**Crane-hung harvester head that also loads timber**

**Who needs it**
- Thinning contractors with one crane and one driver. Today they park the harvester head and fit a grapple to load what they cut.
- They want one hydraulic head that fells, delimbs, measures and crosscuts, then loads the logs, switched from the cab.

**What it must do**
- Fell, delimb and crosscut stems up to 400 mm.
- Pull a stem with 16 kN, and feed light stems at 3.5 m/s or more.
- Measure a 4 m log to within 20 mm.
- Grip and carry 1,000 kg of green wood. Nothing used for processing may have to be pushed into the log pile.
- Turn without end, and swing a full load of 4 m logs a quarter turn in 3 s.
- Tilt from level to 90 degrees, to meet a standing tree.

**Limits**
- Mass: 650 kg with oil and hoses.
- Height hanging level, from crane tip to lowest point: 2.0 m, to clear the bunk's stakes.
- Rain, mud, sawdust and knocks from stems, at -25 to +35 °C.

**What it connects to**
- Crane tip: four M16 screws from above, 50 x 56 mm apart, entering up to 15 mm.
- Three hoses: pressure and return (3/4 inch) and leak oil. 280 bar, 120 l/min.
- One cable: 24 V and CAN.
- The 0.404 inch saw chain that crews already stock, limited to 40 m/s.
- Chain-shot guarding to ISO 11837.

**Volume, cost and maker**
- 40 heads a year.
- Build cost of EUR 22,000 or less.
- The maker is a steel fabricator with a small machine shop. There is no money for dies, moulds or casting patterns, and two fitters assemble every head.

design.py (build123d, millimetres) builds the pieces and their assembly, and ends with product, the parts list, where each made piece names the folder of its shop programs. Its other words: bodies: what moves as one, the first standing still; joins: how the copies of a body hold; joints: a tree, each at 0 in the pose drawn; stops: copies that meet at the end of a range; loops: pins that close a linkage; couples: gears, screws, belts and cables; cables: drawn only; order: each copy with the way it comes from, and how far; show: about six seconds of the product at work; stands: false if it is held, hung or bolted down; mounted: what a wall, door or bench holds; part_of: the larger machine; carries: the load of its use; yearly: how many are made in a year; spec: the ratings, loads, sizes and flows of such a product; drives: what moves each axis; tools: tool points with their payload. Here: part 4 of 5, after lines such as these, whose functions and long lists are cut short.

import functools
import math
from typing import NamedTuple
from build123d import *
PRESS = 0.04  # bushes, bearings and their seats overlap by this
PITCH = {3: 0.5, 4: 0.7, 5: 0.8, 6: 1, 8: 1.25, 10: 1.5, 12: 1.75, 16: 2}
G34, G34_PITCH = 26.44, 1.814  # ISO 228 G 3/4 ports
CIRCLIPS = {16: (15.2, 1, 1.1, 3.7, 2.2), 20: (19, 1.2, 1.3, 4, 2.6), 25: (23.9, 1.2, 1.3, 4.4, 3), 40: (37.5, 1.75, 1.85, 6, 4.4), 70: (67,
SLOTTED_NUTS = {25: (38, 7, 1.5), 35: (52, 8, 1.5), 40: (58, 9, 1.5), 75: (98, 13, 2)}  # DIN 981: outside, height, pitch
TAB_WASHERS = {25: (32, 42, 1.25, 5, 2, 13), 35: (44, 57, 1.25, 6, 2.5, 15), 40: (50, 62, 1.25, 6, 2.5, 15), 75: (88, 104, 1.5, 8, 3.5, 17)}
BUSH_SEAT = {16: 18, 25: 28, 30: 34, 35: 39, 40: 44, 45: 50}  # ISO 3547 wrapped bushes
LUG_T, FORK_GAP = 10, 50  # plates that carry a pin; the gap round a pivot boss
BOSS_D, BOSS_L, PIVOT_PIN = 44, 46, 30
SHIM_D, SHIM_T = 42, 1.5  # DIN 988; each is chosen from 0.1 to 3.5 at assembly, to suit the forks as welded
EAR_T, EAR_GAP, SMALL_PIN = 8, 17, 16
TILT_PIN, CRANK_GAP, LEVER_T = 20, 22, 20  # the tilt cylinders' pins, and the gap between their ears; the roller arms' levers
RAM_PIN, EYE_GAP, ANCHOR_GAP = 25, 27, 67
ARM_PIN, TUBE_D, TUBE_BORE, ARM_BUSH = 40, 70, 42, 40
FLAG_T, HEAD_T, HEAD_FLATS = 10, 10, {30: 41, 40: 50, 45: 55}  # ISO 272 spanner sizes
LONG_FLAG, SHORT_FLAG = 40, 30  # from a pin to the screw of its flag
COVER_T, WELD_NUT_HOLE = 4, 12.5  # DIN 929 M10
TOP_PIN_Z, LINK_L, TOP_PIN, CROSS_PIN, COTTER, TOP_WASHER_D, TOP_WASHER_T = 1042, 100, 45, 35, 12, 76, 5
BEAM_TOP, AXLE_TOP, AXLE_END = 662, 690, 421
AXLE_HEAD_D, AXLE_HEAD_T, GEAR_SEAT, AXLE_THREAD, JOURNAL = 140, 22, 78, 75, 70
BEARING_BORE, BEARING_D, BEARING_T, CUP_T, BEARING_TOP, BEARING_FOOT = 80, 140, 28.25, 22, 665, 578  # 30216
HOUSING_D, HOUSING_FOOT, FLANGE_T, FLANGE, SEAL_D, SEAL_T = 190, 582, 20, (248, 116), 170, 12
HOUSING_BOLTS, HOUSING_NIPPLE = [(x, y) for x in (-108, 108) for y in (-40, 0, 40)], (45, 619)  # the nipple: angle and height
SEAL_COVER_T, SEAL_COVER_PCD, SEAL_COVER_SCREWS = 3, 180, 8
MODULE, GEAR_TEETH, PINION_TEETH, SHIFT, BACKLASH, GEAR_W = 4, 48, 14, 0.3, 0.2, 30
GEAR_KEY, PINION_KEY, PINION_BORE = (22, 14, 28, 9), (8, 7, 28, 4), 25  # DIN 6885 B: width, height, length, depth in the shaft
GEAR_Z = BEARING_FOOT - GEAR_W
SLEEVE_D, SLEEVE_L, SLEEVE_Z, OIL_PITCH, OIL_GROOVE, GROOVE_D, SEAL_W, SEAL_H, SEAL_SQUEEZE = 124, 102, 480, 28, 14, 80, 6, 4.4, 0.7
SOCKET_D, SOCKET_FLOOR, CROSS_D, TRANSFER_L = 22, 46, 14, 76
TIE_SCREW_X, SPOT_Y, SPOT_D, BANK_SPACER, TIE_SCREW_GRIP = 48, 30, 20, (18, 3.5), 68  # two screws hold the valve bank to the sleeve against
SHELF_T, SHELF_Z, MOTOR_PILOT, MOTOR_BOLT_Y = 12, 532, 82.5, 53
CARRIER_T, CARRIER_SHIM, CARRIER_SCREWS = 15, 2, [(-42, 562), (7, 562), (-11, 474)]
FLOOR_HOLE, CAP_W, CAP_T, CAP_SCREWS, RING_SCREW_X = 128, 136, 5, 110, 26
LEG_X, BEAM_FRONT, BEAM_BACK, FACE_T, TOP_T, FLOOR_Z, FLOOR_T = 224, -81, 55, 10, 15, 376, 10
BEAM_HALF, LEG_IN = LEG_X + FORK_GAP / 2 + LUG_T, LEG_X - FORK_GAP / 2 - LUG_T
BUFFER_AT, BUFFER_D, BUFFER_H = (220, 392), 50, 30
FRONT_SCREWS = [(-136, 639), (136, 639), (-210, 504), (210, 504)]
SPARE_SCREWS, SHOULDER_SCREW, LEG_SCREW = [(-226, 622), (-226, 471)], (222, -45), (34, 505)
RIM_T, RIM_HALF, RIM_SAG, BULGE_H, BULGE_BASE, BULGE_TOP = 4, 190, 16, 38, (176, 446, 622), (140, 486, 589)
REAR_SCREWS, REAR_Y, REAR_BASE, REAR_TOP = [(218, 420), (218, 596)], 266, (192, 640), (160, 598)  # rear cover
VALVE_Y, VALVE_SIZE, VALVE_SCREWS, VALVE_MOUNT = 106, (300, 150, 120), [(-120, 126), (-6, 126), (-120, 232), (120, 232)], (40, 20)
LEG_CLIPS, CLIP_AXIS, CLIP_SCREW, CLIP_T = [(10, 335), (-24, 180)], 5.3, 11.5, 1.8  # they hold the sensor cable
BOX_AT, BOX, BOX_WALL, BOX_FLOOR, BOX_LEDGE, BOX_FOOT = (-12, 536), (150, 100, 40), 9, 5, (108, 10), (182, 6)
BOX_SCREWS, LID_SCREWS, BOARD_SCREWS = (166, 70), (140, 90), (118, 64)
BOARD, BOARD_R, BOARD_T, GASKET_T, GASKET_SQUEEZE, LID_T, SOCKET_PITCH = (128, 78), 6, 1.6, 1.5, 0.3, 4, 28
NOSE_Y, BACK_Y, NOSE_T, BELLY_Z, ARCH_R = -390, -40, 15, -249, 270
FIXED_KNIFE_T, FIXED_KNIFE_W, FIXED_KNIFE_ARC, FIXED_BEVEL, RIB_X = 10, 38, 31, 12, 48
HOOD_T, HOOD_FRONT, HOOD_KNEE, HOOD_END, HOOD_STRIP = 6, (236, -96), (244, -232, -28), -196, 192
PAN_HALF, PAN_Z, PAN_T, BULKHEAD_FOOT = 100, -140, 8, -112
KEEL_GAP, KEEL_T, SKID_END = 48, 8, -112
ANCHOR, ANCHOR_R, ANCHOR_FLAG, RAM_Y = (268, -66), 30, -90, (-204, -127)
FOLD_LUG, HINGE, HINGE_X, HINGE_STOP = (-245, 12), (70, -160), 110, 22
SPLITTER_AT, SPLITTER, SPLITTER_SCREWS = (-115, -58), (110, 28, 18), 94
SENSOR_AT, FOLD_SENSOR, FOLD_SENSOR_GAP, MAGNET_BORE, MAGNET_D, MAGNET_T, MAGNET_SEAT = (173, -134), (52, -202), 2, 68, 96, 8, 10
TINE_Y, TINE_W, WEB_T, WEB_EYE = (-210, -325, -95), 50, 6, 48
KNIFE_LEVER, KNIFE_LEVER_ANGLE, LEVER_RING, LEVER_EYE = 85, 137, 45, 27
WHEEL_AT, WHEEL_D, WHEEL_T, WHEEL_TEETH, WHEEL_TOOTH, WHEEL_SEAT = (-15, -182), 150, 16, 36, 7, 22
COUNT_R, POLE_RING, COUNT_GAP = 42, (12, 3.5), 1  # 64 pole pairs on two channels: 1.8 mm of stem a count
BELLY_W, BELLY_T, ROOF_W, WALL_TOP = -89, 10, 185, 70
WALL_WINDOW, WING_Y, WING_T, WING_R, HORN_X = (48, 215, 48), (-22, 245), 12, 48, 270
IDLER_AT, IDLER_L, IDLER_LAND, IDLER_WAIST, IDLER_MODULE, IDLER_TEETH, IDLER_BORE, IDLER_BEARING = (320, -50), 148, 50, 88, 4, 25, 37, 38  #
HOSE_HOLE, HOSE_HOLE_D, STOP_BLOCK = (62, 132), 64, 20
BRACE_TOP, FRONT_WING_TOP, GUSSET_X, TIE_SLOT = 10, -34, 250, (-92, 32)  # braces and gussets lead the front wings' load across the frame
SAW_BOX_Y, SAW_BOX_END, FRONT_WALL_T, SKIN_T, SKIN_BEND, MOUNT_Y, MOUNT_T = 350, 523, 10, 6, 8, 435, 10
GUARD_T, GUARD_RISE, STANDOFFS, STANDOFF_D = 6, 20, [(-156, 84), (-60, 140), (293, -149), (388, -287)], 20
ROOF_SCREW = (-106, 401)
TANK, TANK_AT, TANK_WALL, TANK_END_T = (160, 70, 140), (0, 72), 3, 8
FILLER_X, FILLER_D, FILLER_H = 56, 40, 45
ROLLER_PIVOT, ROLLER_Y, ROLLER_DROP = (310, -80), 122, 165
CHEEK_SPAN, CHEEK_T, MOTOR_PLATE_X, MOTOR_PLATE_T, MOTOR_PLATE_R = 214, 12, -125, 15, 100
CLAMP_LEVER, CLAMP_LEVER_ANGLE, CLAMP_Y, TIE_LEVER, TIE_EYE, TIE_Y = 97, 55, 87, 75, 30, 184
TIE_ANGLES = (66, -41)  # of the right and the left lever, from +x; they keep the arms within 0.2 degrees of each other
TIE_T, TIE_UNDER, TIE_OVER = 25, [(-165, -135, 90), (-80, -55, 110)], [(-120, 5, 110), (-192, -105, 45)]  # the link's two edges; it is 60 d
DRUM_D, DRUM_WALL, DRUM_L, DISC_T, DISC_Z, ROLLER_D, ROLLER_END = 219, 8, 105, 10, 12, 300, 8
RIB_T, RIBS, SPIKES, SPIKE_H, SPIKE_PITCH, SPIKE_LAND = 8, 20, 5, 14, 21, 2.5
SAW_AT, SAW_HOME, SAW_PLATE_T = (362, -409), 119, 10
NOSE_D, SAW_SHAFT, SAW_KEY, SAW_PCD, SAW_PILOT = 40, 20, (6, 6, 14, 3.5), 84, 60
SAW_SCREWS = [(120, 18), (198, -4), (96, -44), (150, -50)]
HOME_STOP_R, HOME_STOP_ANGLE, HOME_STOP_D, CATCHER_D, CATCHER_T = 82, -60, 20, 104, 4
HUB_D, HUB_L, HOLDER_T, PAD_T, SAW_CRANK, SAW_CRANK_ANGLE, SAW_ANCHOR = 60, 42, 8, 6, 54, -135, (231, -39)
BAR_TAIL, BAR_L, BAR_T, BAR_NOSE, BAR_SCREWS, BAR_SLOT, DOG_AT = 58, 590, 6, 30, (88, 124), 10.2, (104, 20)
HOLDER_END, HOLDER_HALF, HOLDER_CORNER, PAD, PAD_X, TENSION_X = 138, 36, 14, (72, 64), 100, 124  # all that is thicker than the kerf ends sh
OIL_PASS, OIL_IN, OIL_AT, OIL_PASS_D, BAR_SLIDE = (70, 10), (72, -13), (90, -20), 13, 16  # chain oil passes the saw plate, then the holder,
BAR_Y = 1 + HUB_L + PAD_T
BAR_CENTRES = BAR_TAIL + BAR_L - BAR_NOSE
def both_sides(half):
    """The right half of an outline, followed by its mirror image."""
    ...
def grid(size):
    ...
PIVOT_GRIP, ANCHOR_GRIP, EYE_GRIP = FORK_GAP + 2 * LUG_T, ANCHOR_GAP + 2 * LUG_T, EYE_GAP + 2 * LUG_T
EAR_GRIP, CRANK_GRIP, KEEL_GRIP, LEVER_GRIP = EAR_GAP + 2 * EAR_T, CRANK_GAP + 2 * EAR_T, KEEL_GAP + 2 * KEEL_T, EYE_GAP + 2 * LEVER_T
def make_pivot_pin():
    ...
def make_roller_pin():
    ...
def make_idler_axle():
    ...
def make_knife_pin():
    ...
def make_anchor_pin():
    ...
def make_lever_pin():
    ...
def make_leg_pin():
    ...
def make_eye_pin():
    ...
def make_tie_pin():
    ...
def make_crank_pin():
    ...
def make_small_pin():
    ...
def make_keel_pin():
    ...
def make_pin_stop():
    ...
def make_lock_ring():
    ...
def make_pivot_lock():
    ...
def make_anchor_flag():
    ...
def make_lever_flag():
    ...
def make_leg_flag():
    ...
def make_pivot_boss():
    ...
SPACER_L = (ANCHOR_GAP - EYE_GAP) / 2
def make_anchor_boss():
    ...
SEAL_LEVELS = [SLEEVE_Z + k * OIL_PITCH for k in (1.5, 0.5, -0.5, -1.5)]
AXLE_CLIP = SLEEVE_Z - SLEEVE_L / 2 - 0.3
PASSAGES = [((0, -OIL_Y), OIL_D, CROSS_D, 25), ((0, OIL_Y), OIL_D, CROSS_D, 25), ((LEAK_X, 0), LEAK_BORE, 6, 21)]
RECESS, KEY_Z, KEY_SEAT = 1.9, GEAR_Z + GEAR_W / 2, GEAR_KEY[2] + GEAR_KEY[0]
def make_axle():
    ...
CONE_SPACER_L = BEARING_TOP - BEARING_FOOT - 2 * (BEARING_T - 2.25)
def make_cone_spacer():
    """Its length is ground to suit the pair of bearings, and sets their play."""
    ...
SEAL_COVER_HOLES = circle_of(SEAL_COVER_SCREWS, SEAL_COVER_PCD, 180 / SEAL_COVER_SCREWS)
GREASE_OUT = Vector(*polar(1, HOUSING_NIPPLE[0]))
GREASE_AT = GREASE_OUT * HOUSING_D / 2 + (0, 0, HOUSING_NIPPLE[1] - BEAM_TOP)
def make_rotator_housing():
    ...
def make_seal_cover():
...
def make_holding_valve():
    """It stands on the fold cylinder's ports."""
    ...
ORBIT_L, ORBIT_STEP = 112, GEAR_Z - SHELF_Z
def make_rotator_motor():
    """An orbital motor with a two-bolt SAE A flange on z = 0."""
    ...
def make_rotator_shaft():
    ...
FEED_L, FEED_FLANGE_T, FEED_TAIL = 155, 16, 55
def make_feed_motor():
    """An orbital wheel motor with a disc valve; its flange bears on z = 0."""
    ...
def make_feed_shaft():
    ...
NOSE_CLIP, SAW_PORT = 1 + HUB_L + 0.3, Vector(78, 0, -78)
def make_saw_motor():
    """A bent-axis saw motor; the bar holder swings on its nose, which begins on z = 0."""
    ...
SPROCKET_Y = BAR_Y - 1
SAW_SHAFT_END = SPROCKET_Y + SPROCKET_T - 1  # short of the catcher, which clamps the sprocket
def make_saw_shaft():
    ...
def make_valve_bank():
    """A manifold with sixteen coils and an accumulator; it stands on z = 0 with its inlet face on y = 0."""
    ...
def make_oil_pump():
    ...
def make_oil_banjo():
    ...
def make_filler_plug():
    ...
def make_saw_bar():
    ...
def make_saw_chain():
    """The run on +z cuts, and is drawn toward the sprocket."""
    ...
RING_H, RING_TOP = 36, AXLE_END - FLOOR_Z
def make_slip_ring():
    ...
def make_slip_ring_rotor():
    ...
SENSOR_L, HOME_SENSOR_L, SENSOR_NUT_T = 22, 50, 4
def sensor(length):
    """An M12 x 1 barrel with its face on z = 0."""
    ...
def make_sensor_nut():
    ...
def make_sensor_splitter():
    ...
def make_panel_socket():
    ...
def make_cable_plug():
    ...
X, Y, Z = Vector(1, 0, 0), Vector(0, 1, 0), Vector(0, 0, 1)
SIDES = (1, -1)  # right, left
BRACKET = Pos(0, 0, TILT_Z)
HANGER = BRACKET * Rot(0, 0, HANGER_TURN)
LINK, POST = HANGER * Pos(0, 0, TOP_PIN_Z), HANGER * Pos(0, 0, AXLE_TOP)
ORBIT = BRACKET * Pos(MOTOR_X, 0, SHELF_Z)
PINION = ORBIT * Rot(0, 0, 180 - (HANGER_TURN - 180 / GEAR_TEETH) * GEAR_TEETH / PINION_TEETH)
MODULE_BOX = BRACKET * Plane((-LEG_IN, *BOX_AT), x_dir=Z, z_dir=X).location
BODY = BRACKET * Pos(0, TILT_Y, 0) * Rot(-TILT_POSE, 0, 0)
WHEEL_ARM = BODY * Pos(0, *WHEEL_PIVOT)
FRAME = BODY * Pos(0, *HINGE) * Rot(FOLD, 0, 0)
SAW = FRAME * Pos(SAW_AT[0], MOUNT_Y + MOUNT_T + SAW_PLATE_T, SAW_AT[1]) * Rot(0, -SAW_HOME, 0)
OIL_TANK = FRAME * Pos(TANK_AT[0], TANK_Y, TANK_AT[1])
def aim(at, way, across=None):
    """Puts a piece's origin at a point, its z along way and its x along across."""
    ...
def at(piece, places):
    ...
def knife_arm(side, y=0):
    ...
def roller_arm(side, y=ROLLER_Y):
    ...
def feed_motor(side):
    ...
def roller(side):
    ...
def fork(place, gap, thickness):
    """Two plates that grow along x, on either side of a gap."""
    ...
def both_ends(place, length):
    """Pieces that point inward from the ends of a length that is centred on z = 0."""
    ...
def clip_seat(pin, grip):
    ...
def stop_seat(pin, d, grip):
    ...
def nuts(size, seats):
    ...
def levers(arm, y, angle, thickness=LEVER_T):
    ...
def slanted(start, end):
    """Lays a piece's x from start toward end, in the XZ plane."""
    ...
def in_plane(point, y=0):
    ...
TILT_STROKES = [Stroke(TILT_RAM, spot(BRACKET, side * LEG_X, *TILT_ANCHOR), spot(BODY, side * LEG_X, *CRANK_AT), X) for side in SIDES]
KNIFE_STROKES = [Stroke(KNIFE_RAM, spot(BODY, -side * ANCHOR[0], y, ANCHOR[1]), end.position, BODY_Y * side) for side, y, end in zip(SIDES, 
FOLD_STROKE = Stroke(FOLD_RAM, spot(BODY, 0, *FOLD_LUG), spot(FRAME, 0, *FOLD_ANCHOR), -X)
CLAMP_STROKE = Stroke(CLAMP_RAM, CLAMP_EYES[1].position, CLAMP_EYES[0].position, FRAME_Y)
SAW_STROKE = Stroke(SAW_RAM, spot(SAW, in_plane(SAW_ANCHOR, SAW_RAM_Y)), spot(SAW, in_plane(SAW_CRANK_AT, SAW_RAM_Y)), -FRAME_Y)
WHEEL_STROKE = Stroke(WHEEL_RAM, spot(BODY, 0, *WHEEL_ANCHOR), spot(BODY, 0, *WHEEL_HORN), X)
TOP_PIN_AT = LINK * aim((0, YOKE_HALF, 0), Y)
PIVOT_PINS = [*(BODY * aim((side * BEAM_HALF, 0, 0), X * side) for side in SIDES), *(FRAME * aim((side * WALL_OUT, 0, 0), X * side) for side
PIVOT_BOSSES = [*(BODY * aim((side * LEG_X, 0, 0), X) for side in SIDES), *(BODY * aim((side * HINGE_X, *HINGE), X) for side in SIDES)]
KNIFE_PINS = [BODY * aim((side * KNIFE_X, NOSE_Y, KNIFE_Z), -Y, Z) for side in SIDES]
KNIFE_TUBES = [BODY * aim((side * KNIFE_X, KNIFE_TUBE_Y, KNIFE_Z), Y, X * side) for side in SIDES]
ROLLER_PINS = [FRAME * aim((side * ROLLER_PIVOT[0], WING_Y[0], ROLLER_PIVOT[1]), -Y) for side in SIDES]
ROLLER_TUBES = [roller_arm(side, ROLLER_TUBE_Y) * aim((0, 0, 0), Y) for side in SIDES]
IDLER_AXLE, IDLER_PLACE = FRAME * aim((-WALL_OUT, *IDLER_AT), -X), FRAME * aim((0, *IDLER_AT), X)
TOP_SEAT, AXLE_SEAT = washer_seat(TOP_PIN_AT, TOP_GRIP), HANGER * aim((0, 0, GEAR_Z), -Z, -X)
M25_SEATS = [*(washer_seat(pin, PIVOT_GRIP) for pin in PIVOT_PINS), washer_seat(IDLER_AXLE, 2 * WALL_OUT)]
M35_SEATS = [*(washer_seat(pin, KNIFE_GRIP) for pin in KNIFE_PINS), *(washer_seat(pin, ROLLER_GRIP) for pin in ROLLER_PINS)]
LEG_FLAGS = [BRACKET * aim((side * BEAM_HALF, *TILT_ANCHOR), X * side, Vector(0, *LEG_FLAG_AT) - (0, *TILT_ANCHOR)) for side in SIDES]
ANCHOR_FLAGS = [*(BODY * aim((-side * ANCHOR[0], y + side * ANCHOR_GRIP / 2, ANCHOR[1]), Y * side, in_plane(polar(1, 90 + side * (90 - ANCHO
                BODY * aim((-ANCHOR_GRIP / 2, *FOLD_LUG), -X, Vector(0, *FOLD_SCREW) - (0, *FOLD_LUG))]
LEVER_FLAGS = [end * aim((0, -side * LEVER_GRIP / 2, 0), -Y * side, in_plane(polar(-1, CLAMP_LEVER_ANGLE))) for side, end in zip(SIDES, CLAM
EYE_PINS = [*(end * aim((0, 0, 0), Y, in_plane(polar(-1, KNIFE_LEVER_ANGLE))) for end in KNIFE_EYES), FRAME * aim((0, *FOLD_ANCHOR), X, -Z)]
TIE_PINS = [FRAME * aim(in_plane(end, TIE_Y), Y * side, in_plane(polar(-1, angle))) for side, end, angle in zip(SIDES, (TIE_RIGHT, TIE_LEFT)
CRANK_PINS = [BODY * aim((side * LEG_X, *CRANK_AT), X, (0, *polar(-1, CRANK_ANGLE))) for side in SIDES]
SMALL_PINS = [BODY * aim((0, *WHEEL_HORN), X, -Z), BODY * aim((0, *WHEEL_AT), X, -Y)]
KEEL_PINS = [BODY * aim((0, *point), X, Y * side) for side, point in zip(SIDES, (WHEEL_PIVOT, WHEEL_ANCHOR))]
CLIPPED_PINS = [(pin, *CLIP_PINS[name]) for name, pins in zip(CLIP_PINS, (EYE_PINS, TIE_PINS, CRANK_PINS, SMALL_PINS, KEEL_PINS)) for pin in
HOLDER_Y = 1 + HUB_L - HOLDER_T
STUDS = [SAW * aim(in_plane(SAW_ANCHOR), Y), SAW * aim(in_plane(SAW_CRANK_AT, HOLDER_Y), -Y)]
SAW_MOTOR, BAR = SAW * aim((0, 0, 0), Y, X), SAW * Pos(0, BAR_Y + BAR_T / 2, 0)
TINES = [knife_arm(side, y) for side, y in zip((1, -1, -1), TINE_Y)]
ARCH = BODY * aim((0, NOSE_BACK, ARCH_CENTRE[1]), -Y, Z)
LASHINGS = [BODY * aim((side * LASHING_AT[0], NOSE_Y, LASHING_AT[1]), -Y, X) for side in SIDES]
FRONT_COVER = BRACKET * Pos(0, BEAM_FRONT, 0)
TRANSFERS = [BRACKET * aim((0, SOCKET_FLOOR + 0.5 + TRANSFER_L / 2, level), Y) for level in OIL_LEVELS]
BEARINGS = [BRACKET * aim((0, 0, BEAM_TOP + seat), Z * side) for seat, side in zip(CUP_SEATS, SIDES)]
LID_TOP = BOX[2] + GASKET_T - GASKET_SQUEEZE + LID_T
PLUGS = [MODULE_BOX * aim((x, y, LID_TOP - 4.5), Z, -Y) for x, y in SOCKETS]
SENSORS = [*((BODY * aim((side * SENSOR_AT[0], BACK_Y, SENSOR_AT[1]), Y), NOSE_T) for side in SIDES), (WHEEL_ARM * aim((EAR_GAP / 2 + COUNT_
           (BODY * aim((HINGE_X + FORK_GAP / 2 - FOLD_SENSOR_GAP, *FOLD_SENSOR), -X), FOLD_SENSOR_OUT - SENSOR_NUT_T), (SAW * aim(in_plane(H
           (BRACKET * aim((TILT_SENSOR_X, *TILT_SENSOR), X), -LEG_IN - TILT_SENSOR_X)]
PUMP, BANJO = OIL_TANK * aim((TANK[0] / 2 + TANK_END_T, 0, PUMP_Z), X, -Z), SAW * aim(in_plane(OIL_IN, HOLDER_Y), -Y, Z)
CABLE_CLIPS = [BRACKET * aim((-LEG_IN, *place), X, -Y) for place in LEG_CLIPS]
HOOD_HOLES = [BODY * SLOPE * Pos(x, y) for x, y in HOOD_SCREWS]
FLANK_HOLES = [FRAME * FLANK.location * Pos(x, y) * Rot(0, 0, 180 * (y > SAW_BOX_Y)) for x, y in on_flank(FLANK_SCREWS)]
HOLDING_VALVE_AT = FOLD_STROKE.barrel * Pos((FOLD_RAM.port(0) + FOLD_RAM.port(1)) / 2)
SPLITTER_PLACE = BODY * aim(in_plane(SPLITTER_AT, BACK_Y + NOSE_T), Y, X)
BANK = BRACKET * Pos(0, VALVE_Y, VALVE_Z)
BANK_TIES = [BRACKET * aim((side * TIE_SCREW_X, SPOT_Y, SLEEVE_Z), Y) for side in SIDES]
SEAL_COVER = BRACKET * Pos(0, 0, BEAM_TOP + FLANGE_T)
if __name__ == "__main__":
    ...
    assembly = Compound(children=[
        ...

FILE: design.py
        *at(o_ring(20, 2.5), [POST * Pos(*passage[0], -RECESS / 2) for passage in PASSAGES[:2]]),  # Port ring
        POST * Pos(*PASSAGES[2][0], -RECESS / 2) * o_ring(16, 2.5),  # Leak ring-1
        # rotator
        POST * make_axle(),  # Axle-1

        BRACKET * Pos(0, 0, BEAM_TOP) * make_rotator_housing(),  # Rotator housing-1
        *at(hex_bolt(12, 35), [BRACKET * Pos(x, y, BEAM_TOP + FLANGE_T) for x, y in HOUSING_BOLTS]),  # Housing bolt
        *at(make_bearing_cup(), BEARINGS),  # Bearing cup
        *at(make_bearing_cone(), BEARINGS),  # Bearing cone
        HANGER * Pos(0, 0, (BEARING_TOP + BEARING_FOOT - CONE_SPACER_L) / 2) * make_cone_spacer(),  # Cone spacer-1
        BRACKET * Pos(0, 0, BEAM_TOP + FLANGE_T - SEAL_T) * make_shaft_seal(),  # Shaft seal-1
        SEAL_COVER * make_seal_cover(),  # Seal cover-1
        *at(socket_screw(5, 12, 8.5, 5, 4), [SEAL_COVER * Pos(x, y, SEAL_COVER_T) for x, y in SEAL_COVER_HOLES]),  # Seal screw
        HANGER * Pos(0, 0, GEAR_Z) * make_rotator_gear(),  # Rotator gear-1
        HANGER * Pos(GEAR_SEAT / 2 - GEAR_KEY[3], 0, KEY_Z) * parallel_key(GEAR_KEY),  # Gear key-1
        AXLE_SEAT * tab_washer(AXLE_THREAD),  # Axle washer-1
        *nuts(AXLE_THREAD, [AXLE_SEAT]),  # Axle nut
        BRACKET * Pos(0, 0, SLEEVE_Z) * make_swivel_sleeve(),  # Swivel sleeve-1
        *at(ring(JOURNAL - 2 * SEAL_SQUEEZE, GROOVE_D, SEAL_H), [BRACKET * Pos(0, 0, z - SEAL_H / 2) for z in SEAL_LEVELS]),  # Swivel seal
        HANGER * aim((0, 0, AXLE_CLIP - 0.05), -Z) * circlip(JOURNAL),  # Sleeve clip-1
        *at(make_transfer_tube(), TRANSFERS),  # Transfer tube
        *at(o_ring(18, 2), [tube * Pos(0, 0, side * TRANSFER_RING) for tube in TRANSFERS for side in SIDES]),  # Tube ring
        *at(ring(SOCKET_D - 3.2, SOCKET_D, BACKUP_T), [tube * aim(Z * side * BACKUP_SEAT, Z * side) for tube in TRANSFERS for side in SIDES]),  # Backup ring
        ORBIT * make_motor_shelf(),  # Motor shelf-1
        BRACKET * Pos(CARRIER_X, 0, 0) * make_motor_carrier(),  # Motor carrier-1
        BRACKET * Pos(CARRIER_X + CARRIER_T, 0, 0) * make_carrier_shim(),  # Carrier shim-1
        *at(socket_screw(12, 25, 18, 12, 10), [BRACKET * aim((LEG_IN + LUG_T, y, z), X, Z) for y, z in CARRIER_SCREWS]),  # Carrier screw
        ORBIT * make_rotator_motor(),  # Rotator motor-1
        PINION * make_rotator_shaft(),  # Rotator shaft-1
        *at(hex_bolt(12, 40), [ORBIT * Pos(0, side * MOTOR_BOLT_Y, SHELF_T) for side in SIDES]),  # Motor bolt
        *at(make_motor_nut(), [ORBIT * aim((0, side * MOTOR_BOLT_Y, -SHELF_T), -Z, X) for side in SIDES]),  # Motor nut
        PINION * Pos(0, 0, ORBIT_STEP) * make_rotator_pinion(),  # Rotator pinion-1
        PINION * Pos(PINION_BORE / 2 - PINION_KEY[3], 0, ORBIT_STEP + GEAR_W / 2) * parallel_key(PINION_KEY),  # Pinion key-1
        PINION * Pos(0, 0, ORBIT_STEP + GEAR_W) * ring(8.4, 32, 3),  # End washer-1
        *at(hex_bolt(8, 16), [PINION * Pos(0, 0, ORBIT_STEP + GEAR_W + 3), SAW_MOTOR * Pos(0, 0, SPROCKET_Y + SPROCKET_T + CATCHER_T)]),  # End screw
        BRACKET * Pos(0, 0, FLOOR_Z) * make_slip_ring(),  # Slip ring-1
        HANGER * Pos(0, 0, FLOOR_Z) * make_slip_ring_rotor(),  # Slip ring rotor-1
        BRACKET * Pos(0, 0, FLOOR_Z - CAP_T) * make_floor_cap(),  # Floor cap-1
        *at(hex_bolt(8, 16), [BRACKET * aim((x, y, FLOOR_Z - CAP_T), -Z) for x, y in grid((CAP_SCREWS, CAP_SCREWS))]),  # Cap screw
        *at(hex_bolt(6, 12), [BRACKET * aim((side * RING_SCREW_X, 0, FLOOR_Z - CAP_T), -Z) for side in SIDES]),  # Ring screw
        # tilt bracket
        FRONT_COVER * make_beam_face(),  # Beam face-1
        *at(make_outer_leg(), fork(BRACKET, 2 * (BEAM_HALF - LUG_T), LUG_T)),  # Outer leg
        *at(make_inner_leg(), fork(BRACKET, 2 * LEG_IN, LUG_T)),  # Inner leg
        *at(make_beam_back(), [BRACKET * Pos(0, BEAM_BACK - FACE_T / 2, 0) * Rot(0, 0, angle) for angle in (0, 180)]),  # Beam back
        BRACKET * make_beam_top(),  # Beam top-1
        BRACKET * Pos(0, 0, FLOOR_Z) * make_beam_floor(),  # Beam floor-1
        *at(make_leg_web(), [BRACKET * Pos(side * LEG_X, *LEG_WEB_FOOT) * Rot(LEG_WEB_SLOPE, 0, 0) for side in SIDES]),  # Leg web
        FRONT_COVER * make_cover_rim(),  # Cover rim-1
        FRONT_COVER * Pos(0, -RIM_T, 0) * make_cover_bulge(),  # Cover bulge-1
        BRACKET * Pos(0, BEAM_BACK, 0) * make_rear_cover(),  # Rear cover-1
        *at(hex_bolt(10, 16), [*(FRONT_COVER * aim((x, -RIM_T, z), -Y) for x, z in FRONT_SCREWS), *(BRACKET * aim((x, BEAM_BACK + COVER_T, z), Y) for x, z in both_sides(REAR_SCREWS))]),  # Beam screw
        *at(hex_bolt(10, 12), [*(FRONT_COVER * aim((x, 0, z), -Y) for x, z in SPARE_SCREWS), BRACKET * SHOULDER.location,
                               *(BRACKET * aim((side * BEAM_HALF, *LEG_SCREW), X * side) for side in SIDES), FRAME * TOE.location, FRAME * Pos(*ROOF_SCREW, ROOF_W)]),  # Blanking screw
        *at(make_p_clip_band(), CABLE_CLIPS),  # P-clip band
        *at(make_p_clip_liner(), CABLE_CLIPS),  # P-clip liner
        *at(ring(5.3, 10, 1), [clip * Pos(CLIP_SCREW, 0, CLIP_T) for clip in CABLE_CLIPS]),  # Clip washer
        *at(socket_screw(5, 12, 8.5, 5, 4), [clip * Pos(CLIP_SCREW, 0, CLIP_T + 1) for clip in CABLE_CLIPS]),  # Clip screw
        *at(make_buffer(), [FRONT_COVER * aim((x, 0, z), -Y) for x, z in both_sides([BUFFER_AT])]),  # Buffer
        BANK * make_valve_bank(),  # Valve bank-1
        *at(make_bank_spacer(), BANK_TIES),  # Bank spacer
        *at(socket_screw(10, 160, 16, 10, 8), [tie * Pos(0, 0, VALVE_Y - SPOT_Y + TIE_SCREW_GRIP) for tie in BANK_TIES]),  # Bank screw
        *at(make_valve_mount(), [BRACKET * Pos(x, y, FLOOR_Z + FLOOR_T) for x, y in VALVE_SCREWS]),  # Valve mount
        *at(make_countersunk_screw(), [BRACKET * aim((x, y, FLOOR_Z), -Z) for x, y in VALVE_SCREWS]),  # Valve screw
        MODULE_BOX * make_module_box(),  # Module box-1
        MODULE_BOX * Pos(0, 0, BOX_LEDGE[1]) * make_control_board(),  # Control board-1
        MODULE_BOX * Pos(0, 0, BOX[2]) * make_module_gasket(),  # Module gasket-1
        MODULE_BOX * Pos(0, 0, LID_TOP - LID_T) * make_module_lid(),  # Module lid-1
        *at(socket_screw(3, 6, 5.5, 3, 2.5), [MODULE_BOX * Pos(x, y, BOX_LEDGE[1] + BOARD_T) for x, y in grid(BOARD_SCREWS)]),  # Board screw
        *at(socket_screw(4, 12, 7, 4, 3), [MODULE_BOX * Pos(x, y, LID_TOP) for x, y in LID_HOLES]),  # Lid screw
        *at(hex_bolt(6, 16), [MODULE_BOX * Pos(x, y, BOX_FOOT[1]) for x, y in grid(BOX_SCREWS)]),  # Box screw
        *at(make_panel_socket(), [MODULE_BOX * Pos(x, y, LID_TOP) for x, y in SOCKETS]),  # Panel socket
        *at(make_cable_plug(), PLUGS),  # Cable plug
        *at(barrel(TILT_RAM), [stroke.barrel for stroke in TILT_STROKES]),  # Tilt barrel
        *at(piston_rod(TILT_RAM), [stroke.rod for stroke in TILT_STROKES]),  # Tilt rod
        *at(rod_eye(TILT_RAM), [stroke.rod for stroke in TILT_STROKES]),  # Tilt eye
        *at(make_crank_pin(), CRANK_PINS),  # Crank pin
        *at(circlip(TILT_PIN), [clip_seat(pin, CRANK_GRIP) for pin in CRANK_PINS]),  # Crank clip
        *at(make_leg_flag(), LEG_FLAGS),  # Leg flag
        *at(make_leg_pin(), [flag * Pos(0, 0, FLAG_T) for flag in LEG_FLAGS]),  # Leg pin
        # front body
        BODY * Pos(0, NOSE_Y, 0) * make_nose_plate(),  # Nose plate-1
        BODY * Pos(0, BACK_Y, 0) * make_rear_plate(),  # Rear plate-1
        BODY * Pos(0, BULKHEAD_Y[0], 0) * make_front_bulkhead(),  # Front bulkhead-1
        BODY * Pos(0, BULKHEAD_Y[1], 0) * make_middle_bulkhead(),  # Middle bulkhead-1
        BODY * Pos(0, BULKHEAD_Y[2], 0) * make_rear_bulkhead(),  # Rear bulkhead-1
        *at(make_side_wall(), fork(BODY, 2 * (HOOD_FRONT[0] - EAR_T), EAR_T)),  # Side wall
        *at(make_hood_rib(), fork(BODY, ANCHOR_GAP, LUG_T)),  # Hood rib
        BODY * make_hood(),  # Hood-1
        BODY * SLOPE * make_hood_cover(),  # Hood cover-1
        *at(hex_bolt(10, 20), [place * Pos(0, 0, COVER_T) for place in HOOD_HOLES]),  # Hood screw
        BODY * Pos(0, 0, PAN_Z) * make_belly_pan(),  # Belly pan-1
        *at(make_keel_plate(), fork(BODY, KEEL_GAP, KEEL_T)),  # Keel plate
        BODY * Pos(0, NOSE_BACK, BELLY_Z) * make_keel_skid(),  # Keel skid-1
        ARCH * make_fixed_knife(),  # Fixed knife-1
        *at(make_knife_rib(), [ARCH * Rot(0, 0, side * math.degrees(math.asin(RIB_X / ARCH_R))) * aim((ARCH_R + FIXED_KNIFE_T, 0, NOSE_T), -Y, X) for side in SIDES]),  # Knife rib
        *at(make_lock_ring(), KNIFE_PINS + ROLLER_PINS),  # Lock ring
        *at(make_lashing_keeper(), LASHINGS),  # Lashing keeper
        *at(make_lashing_ring(), [keeper * Pos(0, 0, LASHING_WIRE / 2 + 0.2) for keeper in LASHINGS]),  # Lashing ring
        *at(make_tilt_ear(), [ear for side in SIDES for ear in fork(BODY * Pos(side * LEG_X, 0, 0), CRANK_GAP, EAR_T)]),  # Tilt ear
        *at(make_hinge_lug(), [lug for side in SIDES for lug in fork(BODY * Pos(side * HINGE_X, 0, 0), EAR_GAP, EAR_T)]),  # Hinge lug
        *at(make_fold_lug(), fork(BODY, ANCHOR_GAP, LUG_T)),  # Fold lug
        *at(make_anchor_boss(), [flag * Pos(0, 0, -z) for flag in ANCHOR_FLAGS for z in (LUG_T + SPACER_L / 2, ANCHOR_GRIP - LUG_T - SPACER_L / 2)]),  # Anchor boss
        *at(make_pivot_boss(), PIVOT_BOSSES),  # Pivot boss
        *at(bush(PIVOT_PIN, 20), [end for boss in PIVOT_BOSSES for end in both_ends(boss, BOSS_L)]),  # Pivot bush
        *at(make_pivot_pin(), PIVOT_PINS),  # Pivot pin
        *at(ring(PIVOT_PIN + 0.1, SHIM_D, SHIM_T), [boss * aim(Z * side * BOSS_L / 2, Z * side) for boss in PIVOT_BOSSES for side in SIDES]),  # Pivot shim
        *at(make_pivot_lock(), PIVOT_PINS),  # Pivot lock
        *at(tab_washer(25), M25_SEATS),  # Tab washer M25
        *nuts(25, M25_SEATS),  # Nut M25
        *at(make_anchor_flag(), ANCHOR_FLAGS),  # Anchor flag
        *at(make_anchor_pin(), [flag * Pos(0, 0, FLAG_T) for flag in ANCHOR_FLAGS]),  # Anchor pin
        *at(hex_bolt(10, 20), [*(flag * Pos(LONG_FLAG, 0, FLAG_T) for flag in LEG_FLAGS + ANCHOR_FLAGS), *(flag * Pos(SHORT_FLAG, 0, FLAG_T) for flag in LEVER_FLAGS)]),  # Flag screw
        FOLD_STROKE.barrel * barrel(FOLD_RAM),  # Fold barrel-1
        HOLDING_VALVE_AT * make_holding_valve(),  # Holding valve-1
        FOLD_STROKE.rod * piston_rod(FOLD_RAM),  # Fold rod-1
        FOLD_STROKE.rod * rod_eye(FOLD_RAM),  # Fold eye-1
        # knife arms
        *at(make_knife_pin(), KNIFE_PINS),  # Knife pin
        *at(tab_washer(35), M35_SEATS),  # Tab washer M35
        *nuts(35, M35_SEATS),  # Nut M35
        *at(make_knife_tube(), KNIFE_TUBES),  # Knife tube
        *at(bush(ARM_PIN, ARM_BUSH), [*(end for tube in KNIFE_TUBES for end in both_ends(tube, KNIFE_TUBE_L)), *(end for tube in ROLLER_TUBES for end in both_ends(tube, ROLLER_TUBE_L))]),  # Arm bush
        TINES[0] * make_single_blade(),  # Single blade-1
        *at(make_double_blade(), TINES[1:]),  # Double blade
        *at(make_single_web(), [TINES[0] * Pos(0, side * (TINE_W - WEB_T) / 2, 0) for side in SIDES]),  # Single web
        *at(make_double_web(), [tine * Pos(0, side * (TINE_W - WEB_T) / 2, 0) for tine in TINES[1:] for side in SIDES]),  # Double web
        TINES[0] * make_single_back(),  # Single back-1
        *at(make_double_back(), TINES[1:]),  # Double back
        *at(make_tine_throat(), [tine * slanted(*THROAT) for tine in TINES]),  # Tine throat
        *at(make_knife_lever(), [lever for side, y in zip(SIDES, RAM_Y[::-1]) for lever in levers(functools.partial(knife_arm, side), y, KNIFE_LEVER_ANGLE, LUG_T)]),  # Knife lever
        *at(ring(MAGNET_BORE + 0.1, MAGNET_D, MAGNET_T), [tube * Pos(0, 0, KNIFE_TUBE_L / 2 - MAGNET_SEAT) for tube in KNIFE_TUBES]),  # Magnet ring
        *at(barrel(KNIFE_RAM), [stroke.barrel for stroke in KNIFE_STROKES]),  # Knife barrel
        *at(piston_rod(KNIFE_RAM), [stroke.rod for stroke in KNIFE_STROKES]),  # Knife rod
        *at(rod_eye(KNIFE_RAM), [stroke.rod for stroke in KNIFE_STROKES]),  # Knife eye
        *at(make_eye_pin(), EYE_PINS),  # Eye pin
        *at(circlip(RAM_PIN), [clip_seat(pin, grip) for pin, d, grip in CLIPPED_PINS if d == RAM_PIN]),  # Eye clip
        *at(make_pin_stop(), [stop_seat(*pin) for pin in CLIPPED_PINS]),  # Pin stop
        # measuring unit
        *at(make_wheel_arm(), fork(WHEEL_ARM, EAR_GAP, EAR_T)),  # Wheel arm
        KEEL_PINS[0] * make_wheel_boss(),  # Wheel boss-1
        *at(bush(SMALL_PIN, 15), both_ends(KEEL_PINS[0], KEEL_GAP - 1)),  # Wheel bush
        SMALL_PINS[1] * make_measuring_wheel(),  # Measuring wheel-1
        SMALL_PINS[1] * Pos(0, 0, WHEEL_T / 2 - POLE_RING[1]) * ring(2 * COUNT_R - POLE_RING[0] + 0.2, 2 * COUNT_R + POLE_RING[0] - 0.2, POLE_RING[1]),  # Pole ring-1
        SMALL_PINS[1] * Pos(0, 0, -WHEEL_T / 2) * ring(SMALL_PIN, WHEEL_SEAT + PRESS, WHEEL_T),  # Needle bearing-1
        WHEEL_STROKE.barrel * barrel(WHEEL_RAM),  # Wheel barrel-1
        WHEEL_STROKE.rod * piston_rod(WHEEL_RAM),  # Wheel rod-1
        WHEEL_STROKE.rod * rod_eye(WHEEL_RAM),  # Wheel eye-1
        *at(make_small_pin(), SMALL_PINS),  # Small pin
        *at(make_keel_pin(), KEEL_PINS),  # Keel pin
        *at(circlip(SMALL_PIN), [*(clip_seat(pin, grip) for pin, d, grip in CLIPPED_PINS if d == SMALL_PIN), *(stud * Pos(0, 0, STUD_GROOVE + 0.05) for stud in STUDS)]),  # Small clip
        *at(sensor(SENSOR_L), [face for face, _ in SENSORS[:2]]),  # Angle sensor
        SENSORS[2][0] * sensor(SENSOR_L),  # Length sensor-1
        SENSORS[3][0] * sensor(SENSOR_L),  # Fold sensor-1
        SENSORS[4][0] * sensor(HOME_SENSOR_L),  # Home sensor-1
        SENSORS[5][0] * sensor(SENSOR_L),  # Tilt sensor-1
        *at(make_sensor_nut(), [face * Pos(0, 0, nut) for face, nut in SENSORS]),  # Sensor nut
        SPLITTER_PLACE * make_sensor_splitter(),  # Sensor splitter-1
        *at(hex_bolt(6, 30), [SPLITTER_PLACE * Pos(side * SPLITTER_SCREWS / 2, 0, SPLITTER[2]) for side in SIDES]),  # Splitter screw
        # folding frame and saw box
        *at(make_frame_wall(), [wall for side in SIDES for wall in fork(FRAME * Pos(side * HINGE_X, 0, 0), FORK_GAP, LUG_T)]),  # Frame wall
        FRAME * Pos(0, 0, BELLY_W) * make_frame_belly(),  # Frame belly-1
        *at(make_stop_block(), [FRAME * Pos(side * HINGE_X, -HINGE_STOP, DECK) for side in SIDES]),  # Stop block
        FRAME * Pos(0, WALL_WINDOW[0], DECK) * make_frame_brace(),  # Frame brace-1
        *at(make_fork_brace(), [FRAME * Pos(side * HINGE_X, WALL_WINDOW[0], DECK) for side in SIDES]),  # Fork brace
        *at(make_wing_gusset(), [FRAME * Pos(0, 0, FRONT_WING_TOP - LUG_T / 2) * Rot(0, angle, 0) for angle in (0, 180)]),  # Wing gusset
        *at(make_front_wing(), [FRAME * Pos(0, WING_Y[0] + WING_T / 2, 0) * Rot(0, 0, angle) for angle in (0, 180)]),  # Front wing
        *at(make_rear_wing(), [FRAME * Pos(0, WING_Y[1] + WING_T / 2, 0) * Rot(0, 0, angle) for angle in (0, 180)]),  # Rear wing
        FRAME * Pos(0, WING_Y[1], 0) * make_frame_bulkhead(),  # Frame bulkhead-1
        *at(make_frame_lug(), fork(FRAME, EYE_GAP, LUG_T)),  # Frame lug
        FRAME * make_frame_back(),  # Frame back-1
        FRAME * Pos(0, SAW_BOX_Y, 0) * make_box_front(),  # Box front-1
        *at(grommet(HOSE_HOLE_D, HOSE_HOLE_D - 8, 5), [FRAME * aim(in_plane(hole, WING_Y[1]), Y) for hole in both_sides([HOSE_HOLE])]),  # Hose grommet
        FRAME * make_box_flank(),  # Box flank-1
        FRAME * make_toe_plate(),  # Toe plate-1
        FRAME * make_box_roof(),  # Box roof-1
        FRAME * make_box_floor(),  # Box floor-1
        FRAME * Pos(0, MOUNT_Y, 0) * make_saw_wall(),  # Saw wall-1
        *at(make_guard_standoff(), [FRAME * aim(in_plane(point, MOUNT_Y + MOUNT_T), Y) for point in STANDOFFS]),  # Guard standoff
        FRAME * Pos(0, SAW_BOX_END, 0) * make_saw_guard(),  # Saw guard-1
        *at(hex_bolt(10, 16), [FRAME * aim(in_plane(point, GUARD_Y + GUARD_T), Y) for point in STANDOFFS]),  # Guard screw
        *at(make_cover_lug(), [place * Pos(0, 0, -SKIN_T) for place in FLANK_HOLES]),  # Cover lug
        FRAME * FLANK.location * make_flank_cover(),  # Flank cover-1
        *at(hex_bolt(10, 16), FLANK_HOLES),  # Hatch screw
        *at(make_weld_nut(), [*(place * aim(-Z * HOOD_T, -Z, X) for place in HOOD_HOLES), *(SAW * aim(in_plane(point, HOLDER_Y), -Y, X) for point in BAR_BOLTS)]),  # Weld nut
        OIL_TANK * make_oil_tank(),  # Oil tank-1
        OIL_TANK * Pos(-TANK[0] / 2 - TANK_END_T, 0, 0) * make_tank_end(),  # Tank end-1
        OIL_TANK * Pos(TANK[0] / 2, 0, 0) * make_tank_outlet(),  # Tank outlet-1
        OIL_TANK * Pos(FILLER_X, 0, TANK[2] / 2) * make_filler_neck(),  # Filler neck-1
        OIL_TANK * Pos(FILLER_X, 0, TANK[2] / 2 + FILLER_H) * make_filler_plug(),  # Filler plug-1
        PUMP * make_oil_pump(),  # Oil pump-1
        IDLER_PLACE * make_idler(),  # Idler-1
        *at(ring(PIVOT_PIN, IDLER_BORE + PRESS, IDLER_BEARING), both_ends(IDLER_PLACE, IDLER_L - 2)),  # Idler bearing
        IDLER_AXLE * make_idler_axle(),  # Idler axle-1

        # roller arms and rollers
        *at(make_roller_pin(), ROLLER_PINS),  # Roller pin
        *at(make_roller_tube(), ROLLER_TUBES),  # Roller tube
        *at(make_arm_cheek(), [roller_arm(side) * Pos(0, way * (CHEEK_SPAN + CHEEK_T) / 2, 0) for side in SIDES for way in SIDES]),  # Arm cheek
        *at(make_motor_plate(), [roller_arm(side) * Pos(MOTOR_PLATE_X, 0, -ROLLER_DROP) for side in SIDES]),  # Motor plate
        *at(make_arm_guard(), map(roller_arm, SIDES)),  # Arm guard
        *at(make_clamp_lever(), [lever for side in SIDES for lever in levers(functools.partial(roller_arm, side), CLAMP_Y, CLAMP_LEVER_ANGLE)]),  # Clamp lever
        *at(make_tie_lever(), [lever for side, angle in zip(SIDES, (TIE_ANGLES[0], 180 - TIE_ANGLES[1])) for lever in levers(functools.partial(roller_arm, side), TIE_Y, angle)]),  # Tie lever
        FRAME * Pos(0, TIE_Y, 0) * make_tie_link(),  # Tie link-1
        *at(bush(RAM_PIN, TIE_T), [pin * Pos(0, 0, -TIE_T / 2) for pin in TIE_PINS]),  # Tie bush
        *at(make_tie_pin(), TIE_PINS),  # Tie pin
        CLAMP_STROKE.barrel * barrel(CLAMP_RAM),  # Clamp barrel-1
        CLAMP_STROKE.rod * piston_rod(CLAMP_RAM),  # Clamp rod-1
        CLAMP_STROKE.rod * rod_eye(CLAMP_RAM),  # Clamp eye-1
        *at(make_lever_flag(), LEVER_FLAGS),  # Lever flag
        *at(make_lever_pin(), [flag * Pos(0, 0, FLAG_T) for flag in LEVER_FLAGS]),  # Lever pin
        *at(make_feed_motor(), map(feed_motor, SIDES)),  # Feed motor
        *at(make_feed_shaft(), map(feed_motor, SIDES)),  # Feed shaft
        *at(socket_screw(12, 30, 18, 12, 10), [feed_motor(side) * Pos(x, y, FEED_FLANGE_T) for side in SIDES for x, y in FEED_BOLTS]),  # Feed bolt
        *at(make_roller_drum(), map(roller, SIDES)),  # Roller drum
        *at(make_roller_disc(), [roller(side) * Pos(0, 0, DISC_Z) for side in SIDES]),  # Roller disc
        *at(make_roller_rib(), [roller(side) * Rot(0, 0, 360 * k / RIBS) for side in SIDES for k in range(RIBS)]),  # Roller rib
        *at(hex_bolt(12, 25), [feed_motor(side) * Pos(x, y, FEED_L + DISC_T) for side in SIDES for x, y in HUB_BOLTS]),  # Hub bolt
        # saw
        SAW * make_saw_plate(),  # Saw plate-1
        *at(make_countersunk_screw(), [SAW * aim(in_plane(point), Y) for point in SAW_SCREWS]),  # Saw screw
        SAW_MOTOR * make_saw_motor(),  # Saw motor-1
        SAW_MOTOR * make_saw_shaft(),  # Saw shaft-1
        *at(hex_bolt(8, 20), [SAW_MOTOR * Pos(x, y, 0) for x, y in SAW_BOLTS]),  # Saw motor screw
        *at(make_saw_stud(), STUDS),  # Saw stud
        SAW * aim(in_plane(HOME_STOP, -SAW_PLATE_T), Y) * make_home_stop(),  # Home stop-1
        SAW_MOTOR * Pos(0, 0, 1 + HUB_L / 2) * make_holder_hub(),  # Holder hub-1
        SAW_MOTOR * Pos(0, 0, 2) * bush(NOSE_D, ARM_BUSH),  # Holder bush-1
        SAW * Pos(0, HOLDER_Y + HOLDER_T, 0) * make_bar_holder(),  # Bar holder-1
        SAW_MOTOR * Pos(0, 0, NOSE_CLIP + 0.05) * circlip(NOSE_D),  # Holder clip-1
        SAW * Pos(0, BAR_Y - PAD_T, 0) * make_bar_seat(),  # Bar seat-1
        SAW * Pos(0, BAR_Y + BAR_T, 0) * make_bar_clamp(),  # Bar clamp-1
        BANJO * make_oil_banjo(),  # Oil banjo-1
        SAW * aim(in_plane(OIL_PASS), -Y) * grommet(OIL_PASS_D, 6, 1.5),  # Tube grommet-1
        *at(hex_bolt(10, 35), [SAW * aim(in_plane(point, BAR_Y + BAR_T + PAD_T), Y) for point in BAR_BOLTS]),  # Bar screw
        SAW * aim(in_plane(DOG_AT, HOLDER_Y), Y, X) * make_tension_dog(),  # Tension dog-1
        SAW * aim((TENSION_X, HOLDER_Y, DOG_AT[1]), X, Z) * make_tension_lug(),  # Tension lug-1
        SAW * aim((TENSION_X + EAR_T, HOLDER_Y - DOG_SCREW, DOG_AT[1]), X, Z) * hex_bolt(8, 45),  # Tension screw-1
        BAR * make_saw_bar(),  # Saw bar-1
        BAR * aim((BAR_CENTRES, -1, 0), Y) * ring(20.1, 2 * BAR_NOSE, 2),  # Nose wheel-1
        BAR * make_saw_chain(),  # Saw chain-1
        SAW_MOTOR * Pos(0, 0, SPROCKET_Y) * make_sprocket(),  # Sprocket-1
        SAW_MOTOR * Pos(0, 0, SPROCKET_Y + SPROCKET_T) * make_chain_catcher(),  # Chain catcher-1
        SAW_MOTOR * Pos(SAW_SHAFT / 2 - SAW_KEY[3], 0, SPROCKET_Y + SAW_KEY[2] / 2) * parallel_key(SAW_KEY),  # Sprocket key-1
        SAW_STROKE.barrel * barrel(SAW_RAM),  # Saw barrel-1
        SAW_STROKE.rod * piston_rod(SAW_RAM),  # Saw rod-1
        SAW_STROKE.rod * rod_eye(SAW_RAM),  # Saw eye-1
        *at(make_grease_nipple(), [*(pin * Pos(0, 0, HEAD_T) for pin in (TOP_PIN_AT, *PIVOT_PINS, *ROLLER_PINS, IDLER_AXLE)), *(flag * Pos(0, 0, FLAG_T) for flag in ANCHOR_FLAGS + LEVER_FLAGS),
                                   *(tube * aim((TUBE_D / 2, 0, KNIFE_NIPPLE_Y - KNIFE_TUBE_Y), X) for tube in KNIFE_TUBES),
                                   BRACKET * Pos(0, 0, BEAM_TOP) * aim(GREASE_AT, GREASE_OUT)]),  # Grease nipple
    ])


# ======== product
S355, HB450, CRMO, C45, CASE = "structural steel S355", "wear steel 450 HB", "alloy steel 42CrMo4", "steel C45", "case-hardening steel 16MnCr5"
RED, YELLOW, ZINC, BRIGHT, BLACK = "#d5121a paint", "#f2a900 paint", "zinc steel", "steel", "black paint"
FAR, PAYLOAD = 1500, 1000  # a way that leads clear of everything; kg of green wood


def named(text):
    """'Wing 1 3, Bolt 2:4, Hood' gives Wing-1, Wing-3, Bolt-2, Bolt-3, Bolt-4 and Hood-1; '@arm' is a group."""
    copies = []
    for item in text.split(","):
        words = item.split()
        name = " ".join(word for word in words if not word[0].isdigit())
        runs = [word.split(":") for word in words if word[0].isdigit()] or [[1]]
        copies += [name] if name[0] == "@" else [f"{name}-{number}" for run in runs for number in range(int(run[0]), int(run[-1]) + 1)]
    return copies


def made(material, finish, names):
    return {name: {"folder": name.lower().replace(" ", "_"), "material": material, "finish": finish} for name in map(str.strip, names.split(","))}


def bought(what, finish, grams=None, *threads, material="steel"):
    return {"bought": what, "material": material, "finish": finish, **({"grams": grams} if grams else {}), **({"threads": list(threads)} if threads else {})}


def thread(male, d, z0, z1, pitch=None, centre=(0, 0)):
    return {"male": male, "d": d, "pitch": pitch or PITCH[d], "from": [*centre, z0], "to": [*centre, z1]}


def ram_pieces(name, ram, more=""):
    eyes = "bushed eyes with grease nipples" if any(ram.nipples) else "bushed eyes" if ram.pin == RAM_PIN else "PTFE-lined eyes"
    what = f"hydraulic cylinder {ram.bore}/{ram.rod} x {ram.stroke}, {eyes} for {ram.pin} mm pins, 280 bar{more}"
    return {f"{name} barrel": bought(what, YELLOW), f"{name} rod": bought(what, "chrome"), f"{name} eye": bought(what, YELLOW)}


def bush_piece(size, length, greased=True):
    return bought(f"wrapped bronze bush{'' if greased else ', PTFE-lined,'} ISO 3547 {size} x {BUSH_SEAT[size]} x {length}", "bronze", material="phosphor bronze")


def nut_piece(size):
    return bought(f"slotted nut DIN 981 M{size} x {SLOTTED_NUTS[size][2]}", ZINC, None, thread(False, size, 0, *SLOTTED_NUTS[size][1:]))


def tab_piece(size):
    return bought(f"tab washer DIN 5406 MB{size // 5}, {size} x {TAB_WASHERS[size][1]} x {TAB_WASHERS[size][2]}", ZINC)


def clip_piece(size):
    groove, thickness, slot = CIRCLIPS[size][:3]
    return {**bought(f"shaft circlip DIN 471 {size} x {thickness}, groove {groove} x {slot}", "blackened spring steel", material="spring steel"), "flexible": True}


def sensor_piece(what, length=SENSOR_L):
    return bought(f"{what}, M12 x 1, 24 V 15 mA, IP68", "nickel", 25, thread(True, 12, 0, length, 1), material="stainless steel 304")


ORBITAL = "orbital hydraulic motor 125 cm3, 350 Nm, 200 bar, 25 mm keyed shaft"
WHEEL_MOTOR = "orbital hydraulic wheel motor 400 cm3, 1500 Nm, 280 bar"
BENT_AXIS = "bent-axis hydraulic saw motor 14 cm3, 9000 rpm, 280 bar"
SLIP_RING = "slip ring, 4 ways, 24 V 10 A, IP67"
GUIDE_BAR = "harvester guide bar 590 mm with nose wheel, 0.404 inch, gauge 2.0"
TAPER, P_CLIP = "taper roller bearing 30216, 80 x 140 x 28.25", "P-clip 6 mm, band 12 wide, rubber-lined steel, M5"
SCREWS = {"Cotter screw": "ISO4762 M12x25", "Collar screw": "ISO4762 M10x25", "Housing bolt": "ISO4017 M12x35", "Carrier screw": "ISO4762 M12x25", "Motor bolt": "ISO4017 M12x40",
          "Motor nut": "ISO4032 M12", "End screw": "ISO4017 M8x16", "Cap screw": "ISO4017 M8x16", "Ring screw": "ISO4017 M6x12", "Beam screw": "ISO4017 M10x16", "Blanking screw": "ISO4017 M10x12",
          "Valve screw": "ISO10642 M10x20", "Board screw": "ISO4762 M3x6", "Lid screw": "ISO4762 M4x12", "Box screw": "ISO4017 M6x16", "Hood screw": "ISO4017 M10x20", "Clip screw": "ISO4762 M5x12", "Clip washer": "ISO7089 M5",
          "Flag screw": "ISO4017 M10x20", "Guard screw": "ISO4017 M10x16", "Hatch screw": "ISO4017 M10x16", "Feed bolt": "ISO4762 M12x30", "Hub bolt": "ISO4017 M12x25",
          "Saw screw": "ISO10642 M10x20", "Saw motor screw": "ISO4017 M8x20", "Bar screw": "ISO4017 M10x35", "Tension screw": "ISO4017 M8x45", "Splitter screw": "ISO4017 M6x30",
          "Seal screw": "ISO4762 M5x12", "Bank screw": "ISO4762 M10x160", "Collar dowel": "ISO2338 10x24"}
PIECES = {
    **made(S355, RED, """Yoke saddle, Yoke cheek, Post, Post collar, Rotator housing, Motor shelf, Motor carrier, Floor cap, Beam face, Outer leg, Inner leg, Beam back, Beam top, Beam floor,
        Leg web, Cover rim, Cover bulge, Rear cover, Leg flag, Nose plate, Front bulkhead, Middle bulkhead, Rear bulkhead, Side wall, Hood rib, Hood, Hood cover, Belly pan, Keel plate,
        Knife rib, Lock ring, Tilt ear, Hinge lug, Fold lug, Anchor boss, Pivot boss, Anchor flag, Frame wall, Frame belly, Stop block, Front wing, Rear wing, Frame bulkhead, Frame lug, Frame back,
        Box front, Box flank, Toe plate, Box roof, Box floor, Saw wall, Guard standoff, Cover lug, Flank cover, Oil tank, Tank end, Tank outlet, Filler neck, Lever flag, Saw plate,
        Top lock, Pivot lock, Seal cover, Frame brace, Fork brace, Wing gusset, Home stop, Pin stop"""),
    **made(HB450, RED, "Fixed knife, Rear plate, Keel skid, Saw guard"),
    **made(S355, YELLOW, """Knife tube, Single web, Double web, Single back, Double back, Tine throat, Knife lever, Wheel arm, Wheel boss, Roller tube, Arm cheek, Motor plate, Arm guard,
        Clamp lever, Tie lever"""),
    **made(HB450, YELLOW, "Single blade, Double blade, Tie link"),
    **made(S355, BLACK, "Roller drum, Roller disc, Holder hub, Bar holder, Tension lug"),
    **made(HB450, BLACK, "Roller rib, Measuring wheel, Chain catcher"),
    **made(S355, ZINC, "Cotter flag, Cotter, Top washer, Bar seat, Bar clamp, Tension dog, Transfer tube, Bank spacer, Carrier shim"),
    **made(CRMO, ZINC, "Cross link, Top pin, Cross pin, Pivot pin"),
    **made(CASE, ZINC, "Eye pin, Tie pin, Crank pin, Small pin, Keel pin, Idler axle"),
    **made(CRMO, "blackened steel", "Knife pin, Roller pin"),
    **made(C45, BRIGHT, "Idler, Cone spacer"),
    **made(CRMO, BRIGHT, "Saw stud, Anchor pin, Lever pin, Leg pin"),
    **made(CRMO, RED, "Axle"),
    **made(CASE, BRIGHT, "Rotator gear, Rotator pinion, Sprocket"),
    **made("ductile iron", "cast iron", "Swivel sleeve"),
    **made("aluminium 6061-T6", "anodised aluminium", "Module box, Module lid"),
    **made("rubber NBR", "black rubber", "Module gasket"),
    **made("FR4", "green", "Control board"),
    **{name: {"bought": size} for name, size in SCREWS.items()},
    **{f"Nut M{size}": nut_piece(size) for size in (25, 35, 40)}, "Axle nut": nut_piece(AXLE_THREAD),
    **{f"Tab washer M{size}": tab_piece(size) for size in (25, 35, 40)}, "Axle washer": tab_piece(AXLE_THREAD),
    "Pivot shim": bought("shim ring DIN 988 30 x 42 x 1.5", BRIGHT), "Cotter washer": bought("large washer 13 x 44 x 3", ZINC),
    "Small clip": clip_piece(SMALL_PIN), "Crank clip": clip_piece(TILT_PIN), "Eye clip": clip_piece(RAM_PIN), "Holder clip": clip_piece(NOSE_D), "Sleeve clip": clip_piece(JOURNAL),
    "Top bush": bush_piece(TOP_PIN, 40), "Cross bush": bush_piece(CROSS_PIN, 20, False), "Pivot bush": bush_piece(PIVOT_PIN, 20), "Arm bush": bush_piece(ARM_PIN, ARM_BUSH),
    "Wheel bush": bush_piece(SMALL_PIN, 15, False), "Holder bush": bush_piece(NOSE_D, ARM_BUSH, False), "Tie bush": bush_piece(RAM_PIN, TIE_T, False),
    "Port ring": {"bought": "ORING 20x2.5"}, "Leak ring": {"bought": "ORING 16x2.5"}, "Tube ring": {"bought": "ORING 18x2"},
    "Backup ring": {**bought("scarf-cut PTFE back-up ring 18.8 x 22 x 1.4, 400 bar", "white plastic", material="PTFE"), "flexible": True},
    "Gear key": bought("feather key 22 x 14 x 28, DIN 6885 B", BRIGHT), "Pinion key": bought("feather key 8 x 7 x 28, DIN 6885 B, 42CrMo4", BRIGHT, material=CRMO),
    "Sprocket key": bought("feather key 6 x 6 x 14, DIN 6885 B", BRIGHT), "End washer": bought("large washer 8.4 x 32 x 3", ZINC),
    "Bearing cup": bought(TAPER, "ground steel", 528, material="bearing steel 100Cr6"), "Bearing cone": bought(TAPER, "ground steel", 1072, material="bearing steel 100Cr6"),
    "Needle bearing": bought("sealed drawn cup needle bearing HK1616-2RS, 16 x 22 x 16", BRIGHT, 16), "Idler bearing": bought("drawn cup needle bearing HK3038, 30 x 37 x 38", BRIGHT, 76),
    "Weld nut": bought("hexagon weld nut DIN 929 M10", BRIGHT, 10, thread(False, 10, -1.1, 8)),
    "P-clip band": bought(P_CLIP, ZINC, 4.4, material=ZINC), "P-clip liner": {**bought(P_CLIP, "black rubber", 0.7, material="rubber"), "flexible": True},
    "Hose grommet": bought("rubber grommet for a 64 mm hole, 64 x 56, 10 mm panel", "black rubber", material="rubber NBR"),
    "Tube grommet": bought("rubber grommet for a 13 mm hole, 13 x 6, 10 mm panel", "black rubber", material="rubber NBR"),
    "Oil banjo": bought("banjo fitting M6 for 6 mm tube", ZINC, 12, thread(True, 6, -6, 0)),
    "Shaft seal": bought("rotary shaft seal 140 x 170 x 12, type A, nbr", "black rubber", 150, material="rubber NBR"),
    "Swivel seal": bought("rotary swivel seal for a groove 70 x 80 x 6, 300 bar", "black rubber", 10, material="rubber NBR"),
    "Grease nipple": bought("cone-head grease nipple M8 x 1", ZINC, 4.4, thread(True, 8, -5.5, 0, 1)),
    "Buffer": bought("rubber stop buffer 50 x 30 with an M10 stud", "black rubber", 95, thread(True, 10, -10, 0), material="rubber NR"),
    "Valve mount": bought("rubber-metal mount 40 x 20, M10 stud and M10 tapped hole", "black rubber", 85, thread(True, 10, VALVE_MOUNT[1], VALVE_MOUNT[1] + 14), thread(False, 10, 0, 12),
                          material="rubber NBR"),
    "Lashing ring": bought("weld-on lashing ring with its keeper, 1 t", RED), "Lashing keeper": bought("weld-on lashing ring with its keeper, 1 t", RED),
    "Hose elbow": bought("hydraulic swivel elbow G3/4 to DN19 hose, 24 degree cone, 350 bar", ZINC, 950, thread(True, G34, -14, 0, G34_PITCH)),
    "Leak elbow": bought("hydraulic elbow M14 x 1.5 to DN10 hose", ZINC, 110, thread(True, 14, -10, 0, 1.5)),
    "Cable gland": bought("cable gland M20 x 1.5, brass, IP68", "nickel", 45, thread(True, 20, -8, 0, 1.5), material="brass"),
    "Filler plug": bought("hexagon socket breather plug G3/4 with a check valve", ZINC, 68, thread(True, G34, -12, 0, G34_PITCH)),
    "Oil pump": bought("solenoid chain oil pump 24 V 18 W, M16 x 1.5", BLACK, 380, thread(True, 16, -10, 0, 1.5)),
    "Valve bank": bought("proportional hydraulic valve bank of cartridge valves, 12 pairs of work ports with port reliefs, pressure-reducing valves, an accumulator and a series-parallel valve, "
                         "140 l/min to feed and saw and 40 l/min to the others, 280 bar, 16 coils 24 V 0.75 A on two looms", BLACK, 42000,
                         *(thread(False, 10, 0, 16, centre=(x, y - VALVE_Y)) for x, y in VALVE_SCREWS), material="cast iron"),
    "Rotator motor": bought(ORBITAL, BLACK, 5200, material="cast iron"), "Rotator shaft": bought(ORBITAL, BRIGHT, None, thread(False, 8, ORBIT_STEP + GEAR_W - 16.5, ORBIT_STEP + GEAR_W - 0.5)),
    "Feed motor": bought(WHEEL_MOTOR, BLACK, 19000, material="cast iron"),
    "Feed shaft": bought(WHEEL_MOTOR, BRIGHT, 3800, *(thread(False, 12, FEED_L - FEED_FLANGE_T, FEED_L, centre=hole) for hole in HUB_BOLTS)),
    "Saw motor": bought(BENT_AXIS, BLACK, None, *(thread(False, 8, -SAW_PLATE_T - 12, -SAW_PLATE_T, centre=hole) for hole in SAW_BOLTS), material="cast iron"),
    "Saw shaft": bought(BENT_AXIS, BRIGHT, None, thread(False, 8, SAW_SHAFT_END - 16, SAW_SHAFT_END)),
    "Saw bar": bought(GUIDE_BAR, BLACK, 1850), "Nose wheel": bought(GUIDE_BAR, BRIGHT, 40), "Saw chain": bought("harvester saw chain 0.404 inch, 72 drive links", BRIGHT),
    **ram_pieces("Tilt", TILT_RAM), **ram_pieces("Knife", KNIFE_RAM), **ram_pieces("Fold", FOLD_RAM, ", with a load-holding valve"),
    **ram_pieces("Clamp", CLAMP_RAM), **ram_pieces("Saw", SAW_RAM), **ram_pieces("Wheel", WHEEL_RAM),
    "Slip ring": bought(SLIP_RING, "aluminium", 160, *(thread(False, 6, 0, 8, centre=(side * RING_SCREW_X, 0)) for side in SIDES), material="aluminium"),
    "Slip ring rotor": bought(SLIP_RING, BRIGHT, 50, thread(True, 12, RING_TOP, RING_TOP + 9, 1)),
    "Magnet ring": bought("magnetic encoder ring 68 x 96 x 8", "black", 150), "Pole ring": bought("magnetic encoder ring 72 x 96 x 3.5, 64 pole pairs, stainless cover", "black", 55),
    "Angle sensor": sensor_piece("magnetic angle sensor, 0.5 to 4.5 V"), "Length sensor": sensor_piece("two-channel magnetic encoder head"),
    **{name: sensor_piece("inductive proximity switch PNP") for name in ("Fold sensor", "Tilt sensor")}, "Home sensor": sensor_piece("inductive proximity switch PNP, long", HOME_SENSOR_L),
    "Sensor splitter": bought("moulded sensor splitter, 7 ways, 24 V 4 A, IP67", "black plastic", material="PA6"),
    "Sensor nut": bought("sensor lock nut M12 x 1", "nickel", 4, thread(False, 12, 0, SENSOR_NUT_T, 1), material="brass"),
    "Panel socket": bought("circular connector M12 A, 12 pins, panel, front mount, 30 V, 1.5 A", "nickel", 22, thread(True, 16, -15, 0, 1.5), thread(False, 12, -5, 4, 1), material="brass"),
    "Cable plug": bought("circular cable plug M12 A, 12 pins, angled, 30 V, 1.5 A", "black plastic", 23, thread(True, 12, 0, 8.5, 1), material="PA6"),
}
PIECES["Holding valve"] = {**PIECES["Fold barrel"], "finish": ZINC}
